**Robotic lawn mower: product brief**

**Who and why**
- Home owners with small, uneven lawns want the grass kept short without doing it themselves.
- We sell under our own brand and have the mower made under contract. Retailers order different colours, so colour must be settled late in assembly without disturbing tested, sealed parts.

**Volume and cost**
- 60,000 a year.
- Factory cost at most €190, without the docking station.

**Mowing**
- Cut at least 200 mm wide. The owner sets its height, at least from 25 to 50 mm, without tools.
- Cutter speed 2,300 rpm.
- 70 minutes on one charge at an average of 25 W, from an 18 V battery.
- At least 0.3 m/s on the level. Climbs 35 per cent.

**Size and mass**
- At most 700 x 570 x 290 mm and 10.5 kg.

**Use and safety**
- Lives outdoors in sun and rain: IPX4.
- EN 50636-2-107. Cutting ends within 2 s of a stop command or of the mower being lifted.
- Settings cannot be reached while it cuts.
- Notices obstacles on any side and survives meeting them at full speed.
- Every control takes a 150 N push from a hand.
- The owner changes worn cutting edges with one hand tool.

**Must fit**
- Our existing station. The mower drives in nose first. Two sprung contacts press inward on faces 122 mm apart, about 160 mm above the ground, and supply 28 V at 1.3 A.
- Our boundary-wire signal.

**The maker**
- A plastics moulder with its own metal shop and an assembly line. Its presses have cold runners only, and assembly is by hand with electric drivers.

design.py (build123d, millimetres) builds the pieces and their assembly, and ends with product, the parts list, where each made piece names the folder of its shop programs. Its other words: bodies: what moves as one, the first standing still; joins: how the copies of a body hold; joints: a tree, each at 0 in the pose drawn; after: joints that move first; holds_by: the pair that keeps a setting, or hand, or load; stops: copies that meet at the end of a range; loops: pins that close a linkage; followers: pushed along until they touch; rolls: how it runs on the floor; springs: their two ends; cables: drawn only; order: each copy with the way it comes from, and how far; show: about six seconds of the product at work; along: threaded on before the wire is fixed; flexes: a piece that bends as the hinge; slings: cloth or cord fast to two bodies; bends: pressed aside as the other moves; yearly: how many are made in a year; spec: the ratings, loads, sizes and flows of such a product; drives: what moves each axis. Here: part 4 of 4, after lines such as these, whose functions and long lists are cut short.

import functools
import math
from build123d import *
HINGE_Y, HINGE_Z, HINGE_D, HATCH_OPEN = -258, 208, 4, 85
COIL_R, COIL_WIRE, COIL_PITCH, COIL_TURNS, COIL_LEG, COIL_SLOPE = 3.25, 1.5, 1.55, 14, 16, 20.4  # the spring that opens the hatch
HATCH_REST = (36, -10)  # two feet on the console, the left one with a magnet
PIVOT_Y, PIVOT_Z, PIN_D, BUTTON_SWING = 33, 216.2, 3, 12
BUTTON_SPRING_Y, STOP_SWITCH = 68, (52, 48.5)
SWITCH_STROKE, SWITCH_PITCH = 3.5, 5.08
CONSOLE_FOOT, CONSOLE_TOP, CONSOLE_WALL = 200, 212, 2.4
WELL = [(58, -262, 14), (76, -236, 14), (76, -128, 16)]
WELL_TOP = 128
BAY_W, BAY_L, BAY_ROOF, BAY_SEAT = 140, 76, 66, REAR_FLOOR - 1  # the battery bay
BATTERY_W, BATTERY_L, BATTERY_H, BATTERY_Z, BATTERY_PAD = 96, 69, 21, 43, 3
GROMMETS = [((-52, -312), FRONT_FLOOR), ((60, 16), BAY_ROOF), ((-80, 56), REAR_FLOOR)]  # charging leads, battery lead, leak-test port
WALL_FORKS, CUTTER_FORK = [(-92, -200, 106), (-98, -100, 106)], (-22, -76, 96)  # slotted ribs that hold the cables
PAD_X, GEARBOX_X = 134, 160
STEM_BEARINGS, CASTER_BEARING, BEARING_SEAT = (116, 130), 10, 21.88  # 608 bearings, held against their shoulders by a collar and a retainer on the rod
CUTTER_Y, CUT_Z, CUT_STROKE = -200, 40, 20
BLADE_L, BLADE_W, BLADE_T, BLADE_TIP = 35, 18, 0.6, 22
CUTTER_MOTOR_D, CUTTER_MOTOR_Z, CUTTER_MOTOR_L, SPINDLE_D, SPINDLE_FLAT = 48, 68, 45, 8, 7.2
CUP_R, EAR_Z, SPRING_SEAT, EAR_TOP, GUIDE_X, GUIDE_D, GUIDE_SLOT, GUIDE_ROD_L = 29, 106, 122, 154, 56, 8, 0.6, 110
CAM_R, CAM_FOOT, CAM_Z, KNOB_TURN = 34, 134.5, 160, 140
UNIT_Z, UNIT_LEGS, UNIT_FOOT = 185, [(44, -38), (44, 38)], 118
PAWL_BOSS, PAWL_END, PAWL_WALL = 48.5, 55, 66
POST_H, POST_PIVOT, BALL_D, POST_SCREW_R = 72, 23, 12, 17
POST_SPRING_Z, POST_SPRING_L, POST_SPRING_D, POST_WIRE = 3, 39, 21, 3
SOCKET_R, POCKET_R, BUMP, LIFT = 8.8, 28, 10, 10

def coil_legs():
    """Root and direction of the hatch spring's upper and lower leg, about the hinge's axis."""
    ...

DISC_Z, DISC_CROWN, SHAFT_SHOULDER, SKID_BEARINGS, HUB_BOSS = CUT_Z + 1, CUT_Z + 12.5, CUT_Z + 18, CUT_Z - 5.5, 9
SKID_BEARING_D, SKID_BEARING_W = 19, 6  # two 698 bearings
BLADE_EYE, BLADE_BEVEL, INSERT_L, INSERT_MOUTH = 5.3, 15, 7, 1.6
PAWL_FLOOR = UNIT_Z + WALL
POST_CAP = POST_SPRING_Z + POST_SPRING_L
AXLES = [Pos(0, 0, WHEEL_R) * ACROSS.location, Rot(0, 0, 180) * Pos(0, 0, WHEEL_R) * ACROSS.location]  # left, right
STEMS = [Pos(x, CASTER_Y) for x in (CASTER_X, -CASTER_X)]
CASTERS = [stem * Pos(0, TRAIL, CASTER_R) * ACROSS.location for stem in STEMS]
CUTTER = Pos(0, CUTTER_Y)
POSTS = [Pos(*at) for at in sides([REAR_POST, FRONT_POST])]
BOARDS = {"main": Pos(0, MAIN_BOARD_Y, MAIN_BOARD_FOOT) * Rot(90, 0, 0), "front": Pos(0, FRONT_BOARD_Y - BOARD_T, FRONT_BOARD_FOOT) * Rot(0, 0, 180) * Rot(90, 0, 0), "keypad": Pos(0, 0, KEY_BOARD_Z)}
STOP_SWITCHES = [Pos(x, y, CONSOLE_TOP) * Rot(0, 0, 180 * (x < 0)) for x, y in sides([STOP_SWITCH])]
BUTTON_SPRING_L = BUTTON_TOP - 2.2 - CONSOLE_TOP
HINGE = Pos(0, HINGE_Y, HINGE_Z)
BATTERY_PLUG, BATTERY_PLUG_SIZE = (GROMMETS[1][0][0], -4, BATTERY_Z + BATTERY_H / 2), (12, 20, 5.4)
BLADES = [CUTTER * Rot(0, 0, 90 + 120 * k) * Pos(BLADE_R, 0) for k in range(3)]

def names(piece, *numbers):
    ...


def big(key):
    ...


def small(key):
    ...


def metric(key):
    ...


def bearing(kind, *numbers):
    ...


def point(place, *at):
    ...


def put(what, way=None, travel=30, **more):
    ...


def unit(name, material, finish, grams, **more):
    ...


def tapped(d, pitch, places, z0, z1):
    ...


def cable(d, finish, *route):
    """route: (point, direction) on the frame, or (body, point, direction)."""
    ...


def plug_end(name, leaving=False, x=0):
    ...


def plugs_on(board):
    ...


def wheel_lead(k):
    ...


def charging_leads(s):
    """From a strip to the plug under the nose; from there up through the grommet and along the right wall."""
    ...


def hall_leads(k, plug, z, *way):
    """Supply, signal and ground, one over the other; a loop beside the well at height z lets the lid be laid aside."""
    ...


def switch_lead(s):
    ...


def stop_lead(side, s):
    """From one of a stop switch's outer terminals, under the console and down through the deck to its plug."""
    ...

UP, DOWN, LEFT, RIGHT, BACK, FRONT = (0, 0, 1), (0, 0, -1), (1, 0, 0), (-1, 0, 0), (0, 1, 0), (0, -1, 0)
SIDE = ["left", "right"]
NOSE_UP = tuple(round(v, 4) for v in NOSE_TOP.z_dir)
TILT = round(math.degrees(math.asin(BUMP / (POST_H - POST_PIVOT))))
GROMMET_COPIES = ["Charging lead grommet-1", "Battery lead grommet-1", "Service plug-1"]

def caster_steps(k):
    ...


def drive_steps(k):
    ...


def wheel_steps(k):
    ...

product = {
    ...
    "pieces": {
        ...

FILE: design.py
        "Blade insert": unit("knurled brass threaded insert M4 x 7, counterbored, self-locking", "brass C360", "brass", 0.7, threads=tapped(4, 0.7, [(0, 0)], -INSERT_MOUTH, -INSERT_L)),
        "Sealing washer": unit("EPDM sealing washer 2.8 x 6 x 1", "rubber EPDM", "black rubber", 0.03),
        "Motor screw": unit("pan-head sealing screw M3 x 8 with an O-ring under its head and a thread-lock patch, stainless", "stainless steel 304", "stainless steel", 0.7,
                            threads=[{"male": True, "d": 3, "pitch": 0.5, "from": [0, 0, 0], "to": [0, 0, -8]}]),
        "Screw 4.2": {"bought": "TAPPING 4.2x13", "finish": "stainless steel"},
        "Screw 2.9": {"bought": "TAPPING 2.9x9.5", "finish": "stainless steel"},
        "Skid screw": {"bought": "TAPPING 2.9x13", "finish": "stainless steel"},
    },
    "bodies": {
        "frame": ["Tub-1"],
        **{f"{SIDE[k]} wheel": [f"{piece}-{k + 1}" for piece in ("Wheel shaft", "Wheel hub", "Wheel body", "Wheel face", "Tyre", "Wheel washer", "Wheel nut", "Hub cap")] for k in (0, 1)},
        **{f"{SIDE[k]} caster": [f"Caster rod-{k + 1}", f"Caster spacer-{k + 1}", *names("Caster bearing inner", 2 * k + 1, 2 * k + 2, 2 * k + 5, 2 * k + 6),
                                 *(c for piece in ("Caster retainer", "Caster collar", "Set screw, thread lock") for c in names(piece, k + 1, k + 3))] for k in (0, 1)},
        **{f"{SIDE[k]} caster wheel": [f"Caster tyre-{k + 1}", *names("Caster wheel half", 2 * k + 1, 2 * k + 2), *names("Caster bearing outer", 2 * k + 5, 2 * k + 6), *small(f"caster {2 * k + 1}"), *small(f"caster {2 * k + 2}")] for k in (0, 1)},
        "knob": ["Height cam-1", "Toothed wheel-1", "Cam pin-1", "Height knob-1", *big("knob")],
        "pawl": ["Detent pawl-1"],
        "carrier": ["Motor carrier-1", "Cutter motor-1", "Motor O-ring-1", "Spindle seal-1", "Bellows-1", "Lower bellows tie-1", *metric("cutter")],
        "disc": ["Cutter rotor-1", "Disc hub-1", "Cutting disc-1", *names("Blade insert", 1, 2, 3), *names("Blade screw", 1, 2, 3), *names("Skid bearing inner", 1, 2), "Shaft washer-1", "Shaft screw, thread lock-1", *big("disc")],
        **{f"blade {n}": [f"Blade-{n}"] for n in (1, 2, 3)},
        "skid": ["Skid bearing box-1", "Skid plate-1", "Skid cap-1", *names("Skid bearing outer", 1, 2), *names("Skid screw", 1, 2, 3, 4)],
        "hatch": ["Hatch-1", "Hinge pin-1", "Hatch magnet-1"],
        "button": ["Stop button-1"],
        **{f"{SIDE[k]} plunger": [f"Stop switch plunger-{k + 1}"] for k in (0, 1)},
        **{f"{SIDE[k]} post": [f"Ball post-{k + 1}"] for k in (0, 1)},
        "front post": ["Lift sleeve-1"],
        "stem": ["Lift stem-1", "Stem clip-1", "Lift magnet-1"],
        "shell": ["Shell-1", "Top cover-1", "Left contact holder-1", "Right contact holder-1", "Left charging strip-1", "Right charging strip-1", "Nose magnet-1", *names("Ball socket", 1, 2, 3), *names("Socket ring", 1, 2, 3),
                  *names("Cover grommet", 1, 2, 3, 4), *small("contacts"), *small("magnet")],
    },
    "joins": [
        ["Top cover-1", "Shell-1", "snap"], ["Display window-1", "Console-1", "glue"], ["Display-1", "Keypad board-1", "solder"], ["Keypad-1", "Console-1", "glue"],
        ["Hinge pin-1", "Hatch-1", "press"], ["Button pin-1", "Console-1", "press"], ["Cam pin-1", "Toothed wheel-1", "press"], ["Hatch magnet-1", "Hatch-1", "glue"], ["Spindle seal-1", "Motor carrier-1", "press"],
        *[join for n in (1, 2, 3, 4) for join in ([f"Cover grommet-{n}", "Shell-1", "snap"], ["Top cover-1", f"Cover grommet-{n}", "press"])],
        *[[copy, "Tub-1", "snap"] for copy in ("Main switch-1", *GROMMET_COPIES)],
        ["Battery pad-1", "Tub-1", "glue"], ["Lift magnet-1", "Lift stem-1", "glue"], ["Stem clip-1", "Lift stem-1", "snap"],
        # the ties squeeze the boots' cuffs onto collars; the vent filter, shut in by its grille, is also sealed by its adhesive rim
        ["Upper bellows tie-1", "Bellows-1", "clamp"], ["Bellows-1", "Tub-1", "clamp"], ["Bellows-1", "Motor carrier-1", "clamp"], ["Lower bellows tie-1", "Bellows-1", "clamp"], ["Gaiter-1", "Upper chassis-1", "clamp"], ["Gaiter tie-1", "Gaiter-1", "clamp"],
        *[[copy, f"{board.title()} board-1", "solder"] for board in BOARDS for copy in plugs_on(board)],
        *[[f"{piece}-{n}", "Shell-1", "press"] for piece in ("Ball socket", "Socket ring") for n in (1, 2, 3)],
        # each post spring is screwed tight onto the lugs of its two spigots
        *[[f"Post spring-{n}", f"Post foot-{n}", "press"] for n in (1, 2, 3)],
        *[[f"Post spring-{n + 1}", post, "press"] for n, post in enumerate(("Ball post-1", "Ball post-2", "Lift sleeve-1"))],
        *[[f"Blade insert-{n}", "Cutting disc-1", "press"] for n in (1, 2, 3)],
        # a tyre is stretched over the barb of its rim, and a stop switch is bedded in sealant
        *[[f"{a}-{n}", b.format(n), how] for n in (1, 2) for a, b, how in (
            ("Shell buffer", "Tub-1", "press"), ("Stop switch", "Console-1", "glue"), ("Shaft seal", "Motor mount-{}", "press"), ("Tyre", "Wheel body-{}", "press"),
            ("Hub cap", "Wheel face-{}", "snap"), ("Skid bearing outer", "Skid bearing box-1", "press"))],
        *[[f"Caster bearing outer-{n}", "Tub-1" if n < 5 else f"Caster wheel half-{n - 4}", "press"] for n in range(1, 9)],
        *[[f"Caster retainer-{n}", f"Caster rod-{(n - 1) % 2 + 1}", "press"] for n in (1, 2, 3, 4)],
    ],
    "joints": [
        *[{"name": f"{SIDE[k]} wheel", "type": "hinge", "on": "frame", "moves": f"{SIDE[k]} wheel", "at": point(AXLES[k], 0, 0, GEARBOX_X), "axis": LEFT} for k in (0, 1)],
        *[{"name": f"{SIDE[k]} caster", "type": "hinge", "on": "frame", "moves": f"{SIDE[k]} caster", "at": point(STEMS[k], 0, 0, STEM_BEARINGS[1]), "axis": UP} for k in (0, 1)],
        *[{"name": f"{SIDE[k]} caster wheel", "type": "hinge", "on": f"{SIDE[k]} caster", "moves": f"{SIDE[k]} caster wheel", "at": point(CASTERS[k], 0, 0, 0), "axis": LEFT} for k in (0, 1)],
        {"name": "knob", "type": "hinge", "on": "frame", "moves": "knob", "at": [0, CUTTER_Y, UNIT_Z], "axis": UP, "range": [-KNOB_TURN, KNOB_TURN], "holds_by": ["Detent pawl-1", "Toothed wheel-1"]},
        {"name": "pawl", "type": "slide", "on": "frame", "moves": "pawl", "at": [0, CUTTER_Y + PAWL_BOSS, PAWL_FLOOR + 1.9], "axis": BACK, "range": [-0.3, 2.9]},
        {"name": "height", "type": "slide", "on": "frame", "moves": "carrier", "at": [GUIDE_X, CUTTER_Y, (EAR_Z + EAR_TOP) / 2], "axis": UP, "range": [-CUT_STROKE - 1, CUT_STROKE + 0.4]},
        {"name": "disc", "type": "hinge", "on": "carrier", "moves": "disc", "at": [0, CUTTER_Y, CUTTER_MOTOR_Z], "axis": UP},
        *[{"name": f"blade {k + 1}", "type": "hinge", "on": "disc", "moves": f"blade {k + 1}", "at": point(BLADES[k], 0, 0, CUT_Z + BLADE_T / 2), "axis": UP} for k in range(3)],
        {"name": "skid plate", "type": "hinge", "on": "disc", "moves": "skid", "at": [0, CUTTER_Y, SKID_BEARINGS + SKID_BEARING_W], "axis": UP},
        {"name": "stop", "type": "hinge", "on": "frame", "moves": "button", "at": [0, PIVOT_Y, PIVOT_Z], "axis": RIGHT, "range": [0, BUTTON_SWING]},
        *[{"name": f"{SIDE[k]} stop switch", "type": "slide", "on": "frame", "moves": f"{SIDE[k]} plunger", "at": point(STOP_SWITCHES[k], 0, 0, 6), "axis": DOWN, "range": [0, SWITCH_STROKE]} for k in (0, 1)],
        # the stop button's hooks hold the hatch shut; once freed, its spring lifts it and holds it against the hinge block
        {"name": "hatch", "type": "hinge", "on": "frame", "moves": "hatch", "at": [0, HINGE_Y, HINGE_Z], "axis": LEFT, "range": [0, HATCH_OPEN], "after": {"stop": BUTTON_SWING}, "holds_by": ["Stop button-1", "Hatch-1"]},
        # the posts' springs bend sideways as well as fore and aft, so the shell yields to a bump from any side
        *[{"name": name, "type": "hinge", "on": "frame", "moves": body, "at": point(POSTS[k], 0, 0, POST_PIVOT), "axis": RIGHT, "range": [-TILT, TILT], "flexes": f"Post spring-{k + 1}"}
          for k, (name, body) in enumerate((("bump", "left post"), ("right post", "right post"), ("front post", "front post")))],
        {"name": "lift", "type": "slide", "on": "front post", "moves": "stem", "at": point(POSTS[2], 0, 0, POST_CAP), "axis": UP, "range": [0, LIFT]},
        {"name": "shell", "type": "ball", "on": "left post", "moves": "shell", "at": point(POSTS[0], 0, 0, POST_H), "axis": UP, "range": [-15, 15]},
    ],
    "loops": [{"between": [body, "shell"], "type": "ball", "at": point(POSTS[k], 0, 0, POST_H), "axis": UP} for k, body in ((1, "right post"), (2, "stem"))],
    "stops": [
        *[{"joint": "knob", "at": at, "between": ["Toothed wheel-1", "Height unit cover-1"]} for at in (-KNOB_TURN, KNOB_TURN)],
        {"joint": "stop", "at": 0, "between": ["Stop button-1", "Stop frame-1"]}, {"joint": "stop", "at": BUTTON_SWING, "between": ["Stop button-1", "Console-1"]},
        {"joint": "hatch", "at": 0, "between": ["Hatch-1", "Console-1"]}, {"joint": "hatch", "at": HATCH_OPEN, "between": ["Hatch-1", "Hinge block-1"]},
        {"joint": "lift", "at": 0, "between": ["Lift stem-1", "Lift sleeve-1"]}, {"joint": "lift", "at": LIFT, "between": ["Stem clip-1", "Lift sleeve-1"]},
    ],
    "bends": [[f"Shell buffer-{n}", "Shell-1"] for n in (1, 2)],
    "followers": [
        {"joint": "height", "between": ["Motor carrier-1", "Height cam-1"], "toward": -1},
        {"joint": "lift", "between": ["Lift stem-1", "Lift sleeve-1"], "toward": -1},  # down by the shell's weight until a hand lifts the shell
        {"joint": "pawl", "between": ["Detent pawl-1", "Toothed wheel-1"], "toward": -1},
        *[{"joint": f"{SIDE[k]} stop switch", "between": [f"Stop switch plunger-{k + 1}", "Stop button-1"], "toward": -1} for k in (0, 1)],
    ],
    "springs": [
        *[{"copy": f"Carrier spring-{k + 1}", "from": ["carrier", [x, CUTTER_Y, SPRING_SEAT]], "to": ["frame", [x, CUTTER_Y, UNIT_Z]]} for k, x in enumerate((GUIDE_X, -GUIDE_X))],
        *[{"copy": f"Post spring-{k + 1}", "from": ["frame", point(POSTS[k], 0, 0, POST_SPRING_Z)], "to": [body, point(POSTS[k], 0, 0, POST_CAP)]} for k, body in enumerate(("left post", "right post", "front post"))],
        {"copy": "Pawl spring-1", "from": ["pawl", [0, CUTTER_Y + PAWL_END, PAWL_FLOOR + 1.9]], "to": ["frame", [0, CUTTER_Y + PAWL_WALL, PAWL_FLOOR + 1.9]]},
        {"copy": "Hatch spring-1", **{end: [body, point(HINGE, *(root + way * COIL_LEG))] for end, body, (root, way) in zip(("to", "from"), ("hatch", "frame"), coil_legs())}},
        {"copy": "Button spring-1", "from": ["frame", [0, BUTTON_SPRING_Y, CONSOLE_TOP]], "to": ["button", [0, BUTTON_SPRING_Y, CONSOLE_TOP + BUTTON_SPRING_L]]},
    ],

    "slings": [["Bellows-1", "frame", "carrier"], ["Gaiter-1", "frame", "stem"]],  # rubber boots that roll and fold between two bodies, and never come taut
    "drives": [
        *[{"joint": f"{SIDE[k]} wheel", "by": [f"Wheel gearbox-{k + 1}", f"Wheel shaft-{k + 1}"], "rated": 2.5, "peak": 5, "speed": 198, "brake": False} for k in (0, 1)],
        {"joint": "disc", "by": ["Cutter motor-1", "Cutter rotor-1"], "rated": 0.08, "peak": 0.15, "speed": 13800, "brake": False},
    ],
    "rolls": {"along": [0, -1, 0], "wheels": [*([f"{SIDE[k]} wheel", f"Tyre-{k + 1}"] for k in (0, 1)), *([f"{SIDE[k]} caster wheel", f"Caster tyre-{k + 1}"] for k in (0, 1))]},
    # Supply: the battery gives 18 V, 6 A at most, through its plug, a 6.3 A fuse and the main switch; the station gives 28 V, 1.3 A through the strips and their plug to the charger,
    # which gives the pack 1.33 A up to 20.7 V and needs no controller.
    # The main board makes 5 V (the motors' Hall sensors and the buzzer, 0.2 A) and 3.3 V (controller, front, sensor and keypad boards, 0.1 A); a coin cell keeps its clock.
    # Left wheel, right wheel and cutter: a 2.5 A three-phase bridge each on the main board, measured and limited to 2.44 A, by one eight-core lead each (three phases, Hall supply, three Hall signals).
    # Loop coils: two on the front board, by the flat cable, and one on the main board. Lift and collision Hall sensors: their own leads to the front board. Tilt sensor: on the main board.
    # Keys and display: keypad board, by the ribbon. The two stop switches and the hatch's Hall switch lie in series in the run line, through the same ribbon:
    # when one opens, however briefly, a latch falls; the controller brakes the motors, and a timer cuts the bridges two seconds later, until the hatch is shut and the mower started anew.
    "cables": [
        wheel_lead(0), wheel_lead(1),
        cable(4, "black rubber", ("carrier", point(CUTTER, 0, CUTTER_MOTOR_D / 2, EAR_Z + 5.2), BACK), ("carrier", point(CUTTER, 0, 38, EAR_Z + 5.2), BACK), ((-28, WELL[2][1] - 2, WELL_TOP - 6), BACK), ((-26, -108, 120), (0, 2, -1)),
              ((*CUTTER_FORK[:2], CUTTER_FORK[2] + 2.1), BACK), ((16, 20, 134), BACK), plug_end("cutter")),
        cable(4, "black rubber", ((BATTERY_W / 2, -24.5, BATTERY_PLUG[2]), LEFT), (point(Pos(*BATTERY_PLUG), 0, -BATTERY_PLUG_SIZE[1] / 2, 0), BACK)),
        cable(4, "black rubber", (point(Pos(*BATTERY_PLUG), 0, BATTERY_PLUG_SIZE[1] / 2, 0), BACK), ((*GROMMETS[1][0], BAY_ROOF - 2), UP), ((*GROMMETS[1][0], BAY_ROOF + 8), UP), ((62, 30, 88), BACK), ((66, 46, 112), UP), plug_end("battery")),
        switch_lead(1), switch_lead(-1), *charging_leads(1), *charging_leads(-1),
        cable(4, "grey rubber", plug_end("main at front", True), ((-70, -280, 116), (-2, 3, 0)), ((-88, -236, 112), BACK), *[((x, y, z + 4.2), BACK) for x, y, z in WALL_FORKS], ((-74, -20, 134), BACK), plug_end("front")),
        cable(4, "grey rubber", plug_end("main at keypad", True), ((0, -18, 174), FRONT), ((0, -88, 174), FRONT), ((-2, -104, 158), DOWN), ((-4, -88, 142), BACK), ((-16, 30, 136), BACK), plug_end("keypad")),  # with a loop for lifting the lid
        *hall_leads(0, "lift", 92, ((12, -294, 83.5), (2, 1, 0)), ((64, -272, 88), (1, 1, 0))), *hall_leads(1, "collision", 116, ((10, -352, 130), (1, 1, 0)), ((32, -332, 132), (1, 1, 0)), ((64, -280, 124), (1, 2, 0))),
        *[stop_lead(side, s) for side in (1, -1) for s in (1, -1)],
    ],
    "order": [
        put("Tub-1"), *caster_steps(0), *caster_steps(1),
        put(names("Shell buffer", 1, 2), UP, 25), put("Vent filter-1", BACK, 10), put("Vent grille-1", BACK, 12), put(small("vent"), BACK, 15), put("Main switch-1", DOWN, 25), put(GROMMET_COPIES, DOWN, 10),
        {"group": "charging plug", "steps": [put("Lead cover-1"), put("Charging plug-1", UP, 15)]}, put("@charging plug", DOWN, 15), put(big("lead"), DOWN, 18),
        *drive_steps(0), *drive_steps(1),
        put(names("Guide rod", 1, 2), UP, 70),
        {"group": "cutter", "steps": [put("Motor carrier-1"), put("Motor O-ring-1", UP, 100), put(["Cutter motor-1", "Cutter rotor-1"], UP, 140), put(metric("cutter"), DOWN, 25), put("Spindle seal-1", DOWN, 35), put(names("Carrier spring", 1, 2), UP, 45)]},
        # the height unit is built on the bench, where its pin is pressed in against an anvil; the carrier is hooked onto the cam last
        {"group": "height unit", "steps": [put("Height unit cover-1"), put("Detent pawl-1", UP, 15), put("Pawl spring-1", UP, 15), put("Pawl washer-1", UP, 10), put(small("pawl"), UP, 15), put("Toothed wheel-1", UP, 20),
                                           put("Height cam-1", DOWN, 75), put("Cam pin-1", FRONT, 65), put("@cutter", path=[[0, -9, 0], [0, 0, -75]])]},
        put("@height unit", UP, 160), put(big("unit"), UP, 85),
        put("Bellows-1", DOWN, 45), put("Upper bellows tie-1", in_place="tied"), put("Lower bellows tie-1", in_place="tied"),
        *[{"group": f"{board} board", "steps": [put(f"{board.title()} board-1"), put(plugs_on(board), way, 12)]} for board, way in (("main", FRONT), ("front", BACK), ("keypad", DOWN))],
        put("Rear plate-1", UP, 70), put(big("plate"), UP, 20), put("@main board", UP, 85), put(names("Board clip", 1, 2), UP, 25), put(big("clips"), UP, 20), put("@front board", UP, 60), put(names("Ferrite sleeve", 1, 2), UP, 40),
        {"group": "lift post", "steps": [put("Lift stem-1"), put("Lift magnet-1", DOWN, 15), put("Lift sleeve-1", DOWN, 50), put("Stem clip-1", RIGHT, 15)]},
        {"group": "console", "steps": [put("Console-1"), put("Display window-1", UP, 10), put("Keypad-1", DOWN, 20), put([*names("Stop switch", 1, 2), *names("Stop switch plunger", 1, 2)], UP, 15), put("Button spring-1", UP, 15), put("Stop button-1", UP, 30),
                                       put("Button pin-1", LEFT, 110), put("Stop frame-1", UP, 45), put(names("Sealing washer", 1, 2), DOWN, 30), put(small("frame"), DOWN, 40)]},
        {"group": "lid", "steps": [put("Upper chassis-1"), put(names("Post foot", 1, 2, 3), UP, 60), put(big("feet"), UP, 70), put(names("Post spring", 1, 2, 3), UP, 60), put(names("Ball post", 1, 2), UP, 15), put("@lift post", UP, 45), put("Gaiter-1", UP, 35), put("Gaiter tie-1", in_place="tied"),
                                   put(names("Hall sensor board", 1, 2), DOWN, 20), put(small("sensors"), DOWN, 20), put("@keypad board", UP, 15), put("Display-1", UP, 10), put(small("keypad"), UP, 15),
                                   put("Console gasket-1", UP, 25), put("@console", UP, 25), put(small("console"), DOWN, 70)]},
        put("Seal cord-1", UP, 80), put("@lid", UP, 130), put(big("rim"), UP, 20), put("Knob O-ring-1", UP, 20), put("Height knob-1", UP, 20), put(big("knob"), UP, 20),
        put("Hinge block-1", UP, 20), put(small("hinge"), UP, 15), put("Hatch spring-1", UP, 20),
        {"group": "hatch", "steps": [put("Hatch-1"), put("Hatch magnet-1", DOWN, 10)]}, put("@hatch", turn={"at": [0, HATCH_REST[1] + 4.3, CONSOLE_TOP], "axis": RIGHT, "angle": 2}, path=[[0, -3, 0], [0, 0, 50]]), put("Hinge pin-1", LEFT, 80),
        *wheel_steps(0), *wheel_steps(1),
        {"group": "disc", "steps": [put("Cutting disc-1"), put(names("Blade insert", 1, 2, 3), DOWN, 12), put("Disc hub-1", UP, 12), put(big("disc"), DOWN, 25), put(names("Blade", 1, 2, 3), DOWN, 10), put(names("Blade screw", 1, 2, 3), DOWN, 12)]},
        {"group": "skid bearings", "steps": [put("Skid bearing box-1"), put(bearing("Skid", 2), DOWN, 15), put(bearing("Skid", 1), DOWN, 10)]},
        put("@disc", DOWN, 35), put("@skid bearings", DOWN, 20), put("Shaft washer-1", DOWN, 10), put("Shaft screw, thread lock-1", DOWN, 15), put("Skid plate-1", DOWN, 10), put("Skid cap-1", DOWN, 10), put(names("Skid screw", 1, 2, 3, 4), DOWN, 18),
        put("Battery pad-1", DOWN, 30), put(["Battery-1", "Battery plug-1"], DOWN, 30), put("Battery gasket-1", DOWN, 10), put("Battery cover-1", DOWN, 12), put(big("battery"), DOWN, 18),
        {"group": "shell", "steps": [put("Shell-1"), put(["Left charging strip-1", "Right charging strip-1"], NOSE_UP, 20), put(["Left contact holder-1", "Right contact holder-1"], NOSE_UP, 20), put(small("contacts"), tuple(-v for v in NOSE_UP), 20),
                                     put("Nose magnet-1", DOWN, 15), put(small("magnet"), DOWN, 15), put(names("Ball socket", 1, 2, 3), DOWN, 20), put(names("Socket ring", 1, 2, 3), DOWN, 10), put(names("Cover grommet", 1, 2, 3, 4), DOWN, 10)]},
        put("@shell", UP, 230), put("Top cover-1", UP, 60),
    ],
    "show": [
        {"move": {"stop": BUTTON_SWING}, "seconds": 0.3}, {"move": {"hatch": HATCH_OPEN}, "seconds": 0.8}, {"move": {"stop": 0, "knob": 100}, "seconds": 0.8}, {"move": {"stop": BUTTON_SWING}, "seconds": 0.2},
        {"move": {"hatch": 0}, "seconds": 0.6}, {"move": {"stop": 0}, "seconds": 0.2}, {"move": {"roll": 500, "disc": 2160, "skid plate": -2160}, "seconds": 2, "steady": True}, {"move": {"bump": TILT - 2}, "seconds": 0.3},
        {"move": {"bump": 0, "roll": 250, "disc": 3240, "skid plate": -3240, "left caster": 180, "right caster": 180}, "seconds": 1.2},
    ],
    "spec": {"size": [510, 630, 250], "grams": 9200, "volts": 18, "watts": 25, "run_hours": 1.17, "ip": 44, "use": "outdoor, wet", "rpm": 2300},
}
